**Hand-over after visit: wall bracket for raised floors**

The customer fits out switch rooms and data halls. Their floors stand on adjustable posts joined by steel beams, and the outer beam has to be tied to the wall so that the floor can't sway. They need a bracket for that, one in each span along the wall. The posts carry the floor's weight; the bracket must not be used to carry it.

**Fits to**
- Beam: 41 mm strut channel with a 22 mm mouth, its open face horizontal. An M10 bolt with a 30 mm washer, or an M12 bolt, goes into a channel nut.
- Wall: concrete or masonry, one anchor per bracket to limit drilling dust. M10 (20 mm washer) or M12 (24 mm washer), sometimes M8.
- Beam centre line no more than 40 mm from the wall, with at least 5 mm clear behind the beam for uneven plaster.

The site supplies all fixings.

**Must do**
- Allow at least 50 mm of height adjustment, to any height, after the anchor is in.
- Hold 200 N horizontally, square to the wall, at any height setting, with a factor of 1.5 against permanent bending.
- Come off with a spanner while the floor stays in service.
- Take up no more than 140 mm of wall height, because cable trays run close by.
- Weigh no more than 200 g, so one person can lift a box of a hundred.

It lives indoors in the cooling air under the floor. It must not rust, and must not shed conductive particles into that air.

Volume is 20,000 a year. This is a cheap product, bought by the box, so cost matters a great deal.

We have the usual shop for support steelwork: laser and saw cutting, roll forming, presses, brakes, welding, machining, tumbling and a paint line, with outside toolmakers, foundries, platers, galvanisers and fastener merchants.

**Design reasoning**

## What the bracket has to resist

The posts take the weight, so the bracket sees only a horizontal force between beam and wall. Pushed toward the wall, it bears directly on it. Pulled away, it bends between the beam bolt and the anchor. The worst case is therefore 200 N outward with the anchor as far from the beam as it can go.

The demands on fit are any height over a 50 mm range, one anchor, three anchor sizes, and a beam close to the wall.

## Taking up the height

| Option | Result |
|---|---|
| Two plates that slide on each other | Any height, but a second piece and a third bolted joint to tighten |
| One angle with a row of holes | 13 mm holes with 8 mm webs stand 21 mm apart, so the height can be up to 10.5 mm out |
| One angle with a slot in the wall leg | Any height, one piece, two joints |

The slotted angle wins. The leg lies flat on the wall and the foot lies flat on the beam. Both fasteners go in from the open side, so a spanner reaches them.

The slot is 13 mm wide, which passes an M12 anchor, and 70 mm long overall. An M12 shank travels 70 − 12 = 58 mm and an M10 shank 60 mm. It ends 10 mm below the top of the 120 mm leg. At the top of its travel an M12 anchor stands 104 mm above the beam, and its 24 mm washer reaches 116 mm, still on the steel.

The slot begins 40 mm above the beam. The lowest M10 anchor then stands 41 mm above the foot's upper face, which gives a spanner room on its nut.

## Washers on a wide slot

A slot that passes M12 is loose on smaller anchors. With shank and washer both pushed to one side, the lap on the far edge is:

- M10, 20 mm washer: 10 − 1.5 − 0.25 − 6.5 = 1.75 mm
- M12, 24 mm washer: 12 − 0.5 − 0.5 − 6.5 = 4.5 mm
- M8, 24 mm washer: 12 − 2.5 − 0.2 − 6.5 = 2.8 mm

The plain 16 mm washer for M8 would miss the edge by 1.2 mm. M8 anchors must have the wide washer, and the fitting sheet has to say so.

## Placing the beam

The foot's hole is 30 mm from the wall. The 41 mm channel then starts 9.5 mm from the wall, just beyond the outside of the bend, which ends at 8 mm, so the channel meets flat steel. The foot is 50 mm long and rests on both lips of the channel; the far lip begins at 41 mm, so a 40 mm foot would miss it.

The hole is 14 mm, for M10 or M12. A 30 mm washer ends 15 mm from the wall, 7 mm clear of the bend.

## Thickness and width

With both fasteners tight, the beam keeps the foot level and the leg bends in an S, with about half the moment at each end. The farthest anchor is an M8 at the top of the slot, 104 mm above the middle of the foot:

M = 200 N × 104 mm / 2 = 10.4 N m

The hole leaves 26 mm of the foot's width, but the foot presses on the channel's near lip first, and from there the moment falls off toward the bolt. The highest stress is therefore beside the slot, where 40 − 13 = 27 mm is left. Its modulus is 27 × 4² / 6 = 72 mm³, so the stress is 144 MPa. Mild steel S235 yields at 235 MPa, which gives a factor of 1.6.

| Section | Stress beside slot | Outcome |
|---|---|---|
| 40 × 3 mm | 257 MPa | Bends for good |
| 35 × 4 mm | 177 MPa | Factor 1.3, too low |
| **40 × 4 mm** | **144 MPa** | **Factor 1.6** |
| 40 × 5 mm | 92 MPa | Strong, but about 215 g before coating |

A pressed rib or gusset in the bend would not help. The full 40 mm width there sees only about 97 MPa, and the slot section would still govern.

The 1.6 counts on a beam that holds the foot level, but an open channel twists, and with no help from the foot the slot section takes 200 N × 104 mm = 20.8 N m, or 289 MPa. Before release the strip must change from the modelled S235 to S460MC, which gives 460 / 289 = 1.59 at the same weight, but costs more per kilogram and wears the die faster. Ordinary rolling tolerance could take that below 1.5, so the strip must be ordered at no less than 3.9 mm thick, where the factor is 1.51.

## A finish for moving air

Electroplated zinc is the cheapest finish, but it can grow conductive whiskers, and this bracket stands in the supply air. Paint is soft under clamped washers and chips when a spanner slips. Stainless steel needs no coat but costs several times as much per kilogram. Hot-dip zinc over mild steel costs a little more than plating and covers the cut edges if it goes on last.

A coat averaging 55 micrometres takes 0.11 mm off each opening. The slot is left at about 12.9 mm and the hole at about 13.9 mm, so M12 still passes both.

## Making 20,000 a year

Laser cutting and a press brake need no special tool, but each piece is then cut and handled singly. At this volume a progressive die pays.

| Piece | Material | Process |
|---|---|---|
| Bracket, 1 off | Mild steel S235 as modelled, 4 mm strip | Pierced, bent and parted in a progressive die; tumbled; hot-dip galvanised and spun |

The die shapes the part in these ways:

- **Strip slit to 40 mm.** The sides are straight and parallel, so there is no side scrap. The strip runs lengthwise, which puts the bend across the grain.
- **Bend.** The inside radius is 4 mm, one thickness. The hole's edge is 15 mm from the start of the bend and the slot's is 32 mm, so neither is drawn out of shape.
- **Webs.** The least steel around an opening is 10 mm, at the slot's top end: two and a half thicknesses.
- **Burr side.** The foot is wiped down, which leaves the burr inside the angle. The faces against wall and beam stay clean, and tumbling removes the rest.
- **Corners.** A 3 mm radius that ran tangent into the slit edge would leave a step whenever the strip wandered sideways. Instead, each radius runs into a short slant that crosses the edge at 25 degrees, 2.5 mm from the end.

## What the site adds

Nothing is bought in and the factory assembles nothing. The site supplies the beam bolt, washer and channel nut, and the anchor with its washer and nut. The order of fitting matters:

1. Set the posts and beams at about their height.
2. Fit the foot loosely to the channel and bring the leg against the wall.
3. Mark and drill for the anchor, leaving travel both ways, and fit it loose.
4. Level the floor and lock the posts.
5. Tighten the beam bolt and the anchor.

Tightening last keeps the floor's weight on the posts.

## Check against the brief

| Target | Verdict |
|---|---|
| Beam and anchor sizes | Met; M8 only with a 24 mm washer |
| Beam centre within 40 mm of wall | Met: 30 mm, or 32 mm with an M10 bolt's play |
| 5 mm clear behind beam | Met: 9.5 mm, or 7.5 mm with that play |
| 50 mm height adjustment | Met: 58 mm with M12, more with smaller anchors |
| 200 N, factor 1.5 | Not met in S235: its 1.6 at the worst setting needs both fasteners tight and a beam that doesn't twist. Met by calculation with S460MC at least 3.9 mm thick: 1.51 even if the foot tilts |
| Off with a spanner, floor in service | Met: take out the beam bolt and anchor nut with their washers, then draw the bracket off the anchor |
| 140 mm of wall height | Met: 120 mm |
| 200 g | Met: 22.0 cm³ × 7.85 g/cm³ = 173 g, plus about 5 g of zinc |
| No rust, no conductive particles | To be tested on dipped samples |
| Low cost | Not costed; the die, the S460MC strip and the galvanising have to be priced before release |

Weak spots I accept, except the last:

- **A loose beam bolt.** The foot can then tilt, the moment doubles to 20.8 N m and a leg of S235 yields before 200 N. It bends rather than breaks, but I accept this only with the stronger strip, which holds at 3.9 mm or more.
- **The M10 washer's lap of 1.75 mm.** It is enough to clamp on, but a wider washer is better where the site has one.
- **Scratches.** The zinc corrodes first where it is damaged.
- **Settling posts.** If a post sinks after tightening, the clamped leg carries some weight until it slips. The brief forbids that, so it stays open: the load at which the leg slips has to be worked out, and the customer asked whether brackets can be loosened and retightened when posts settle.

design.py (build123d, millimetres) builds the pieces and their assembly, and ends with product, the parts list, where each made piece names the folder of its shop programs. Its other words: bodies: what moves as one, the first standing still; order: each copy with the way it comes from, and how far; stands: false if it is held, hung or bolted down; mounted: what a wall, door or bench holds; part_of: the larger machine; carries: the load of its use; yearly: how many are made in a year; spec: the ratings, loads, sizes and flows of such a product; tools: tool points with their payload.

FILE: design.py
from math import radians, tan

from build123d import *

HEIGHT = 120
DEPTH = 50
WIDTH = 40  # lies on 41 mm strut channel
THICKNESS = 4
BEND_RADIUS = 4  # inside
CORNER_RADIUS = 3
RUN_OUT_ANGLE = 25  # each corner meets the strip's slit edge at a slant
RUN_OUT_LENGTH = 2.5  # from the end to where it meets that edge
HOLE_D = 14  # the usual strut-fitting hole: M10 (30 mm washer, ISO 7093) or M12 bolt into a channel nut
HOLE_FROM_TOE = 20
SLOT_WIDTH = 13  # ISO 273 fine for M12; wall anchor M10 or M12, or M8 only with a 24 mm washer (ISO 7093)
SLOT_LENGTH = 70  # overall: an M10 shank travels 60
SLOT_FROM_TOP = 10

RUN_OUT_DEPTH = RUN_OUT_LENGTH * tan(radians(RUN_OUT_ANGLE))
HOLE_X = HOLE_FROM_TOE - DEPTH
SLOT_Z = HEIGHT - SLOT_FROM_TOP - SLOT_LENGTH / 2


def make_bracket():
    """Angle with its back on the wall (x = 0) and its foot on the beam (z = 0)."""
    with BuildPart() as bracket:
        # Foot, leg and the bend between them
        with BuildSketch(Plane.XZ) as section:
            Rectangle(DEPTH, THICKNESS, align=(Align.MAX, Align.MIN))
            Rectangle(THICKNESS, HEIGHT, align=(Align.MAX, Align.MIN))
            fillet(section.vertices().sort_by_distance((-THICKNESS, THICKNESS))[0], BEND_RADIUS)
            fillet(section.vertices().sort_by_distance((0, 0))[0], BEND_RADIUS + THICKNESS)
        extrude(amount=WIDTH / 2, both=True)

        # Corners of the toe and the top: the run-out, then the radius
        for outward, through in ((-Axis.X, Axis.Z), (Axis.Z, Axis.X)):
            end = bracket.faces().sort_by(outward)[-1]
            chamfer(end.edges().filter_by(through), RUN_OUT_DEPTH, RUN_OUT_LENGTH, reference=end)
            end = bracket.faces().sort_by(outward)[-1]
            fillet(end.edges().filter_by(through), CORNER_RADIUS)

        # Hole for the beam bolt
        with Locations((HOLE_X, 0, THICKNESS)):
            Hole(HOLE_D / 2)

        # Slot for the wall anchor, which takes up the floor's height
        with BuildSketch(Plane.YZ):
            with Locations((0, SLOT_Z)):
                SlotOverall(SLOT_LENGTH, SLOT_WIDTH, rotation=90)
        extrude(amount=-THICKNESS, mode=Mode.SUBTRACT)
    return bracket.part


if __name__ == "__main__":
    assembly = Compound(children=[
        Location((0, 0, 0)) * make_bracket(),  # Bracket-1
    ])

# The posts carry the floor's weight; the bracket only ties the beam to the wall.
TIE_FORCE = 200

product = {
    "name": "Raised-floor stringer wall bracket",
    "yearly": 20000,
    "pieces": {"Bracket": {"folder": "bracket", "material": "mild steel S235", "finish": "hot-dip zinc steel"}},
    "bodies": {"bracket": ["Bracket-1"]},
    "order": [{"put": ["Bracket-1"]}],
    "stands": False,
    "mounted": ["Bracket-1"],  # held only under the washers of the site's anchor and beam bolt
    "part_of": "raised floor",
    "carries": [{"on": ["Bracket-1"], "newtons": TIE_FORCE, "way": [-1, 0, 0]}],
    "spec": {
        "size": [DEPTH, WIDTH, HEIGHT],
        "grams": 173,
        "mates": [["Bracket-1", "M10 bolt into 41 mm strut channel, clearance hole"],
                  ["Bracket-1", "wall anchor slot"]],
        # The site's beam bolt and anchor nut come off first, and are not captive
        "swap": {"pull": [-1, 0, 0], "grip": "Bracket-1", "tools": True},
        "loads": [{"on": "Bracket-1", "newtons": TIE_FORCE, "way": [-1, 0, 0], "at": [HOLE_X, 0, THICKNESS / 2]}],
    },
}
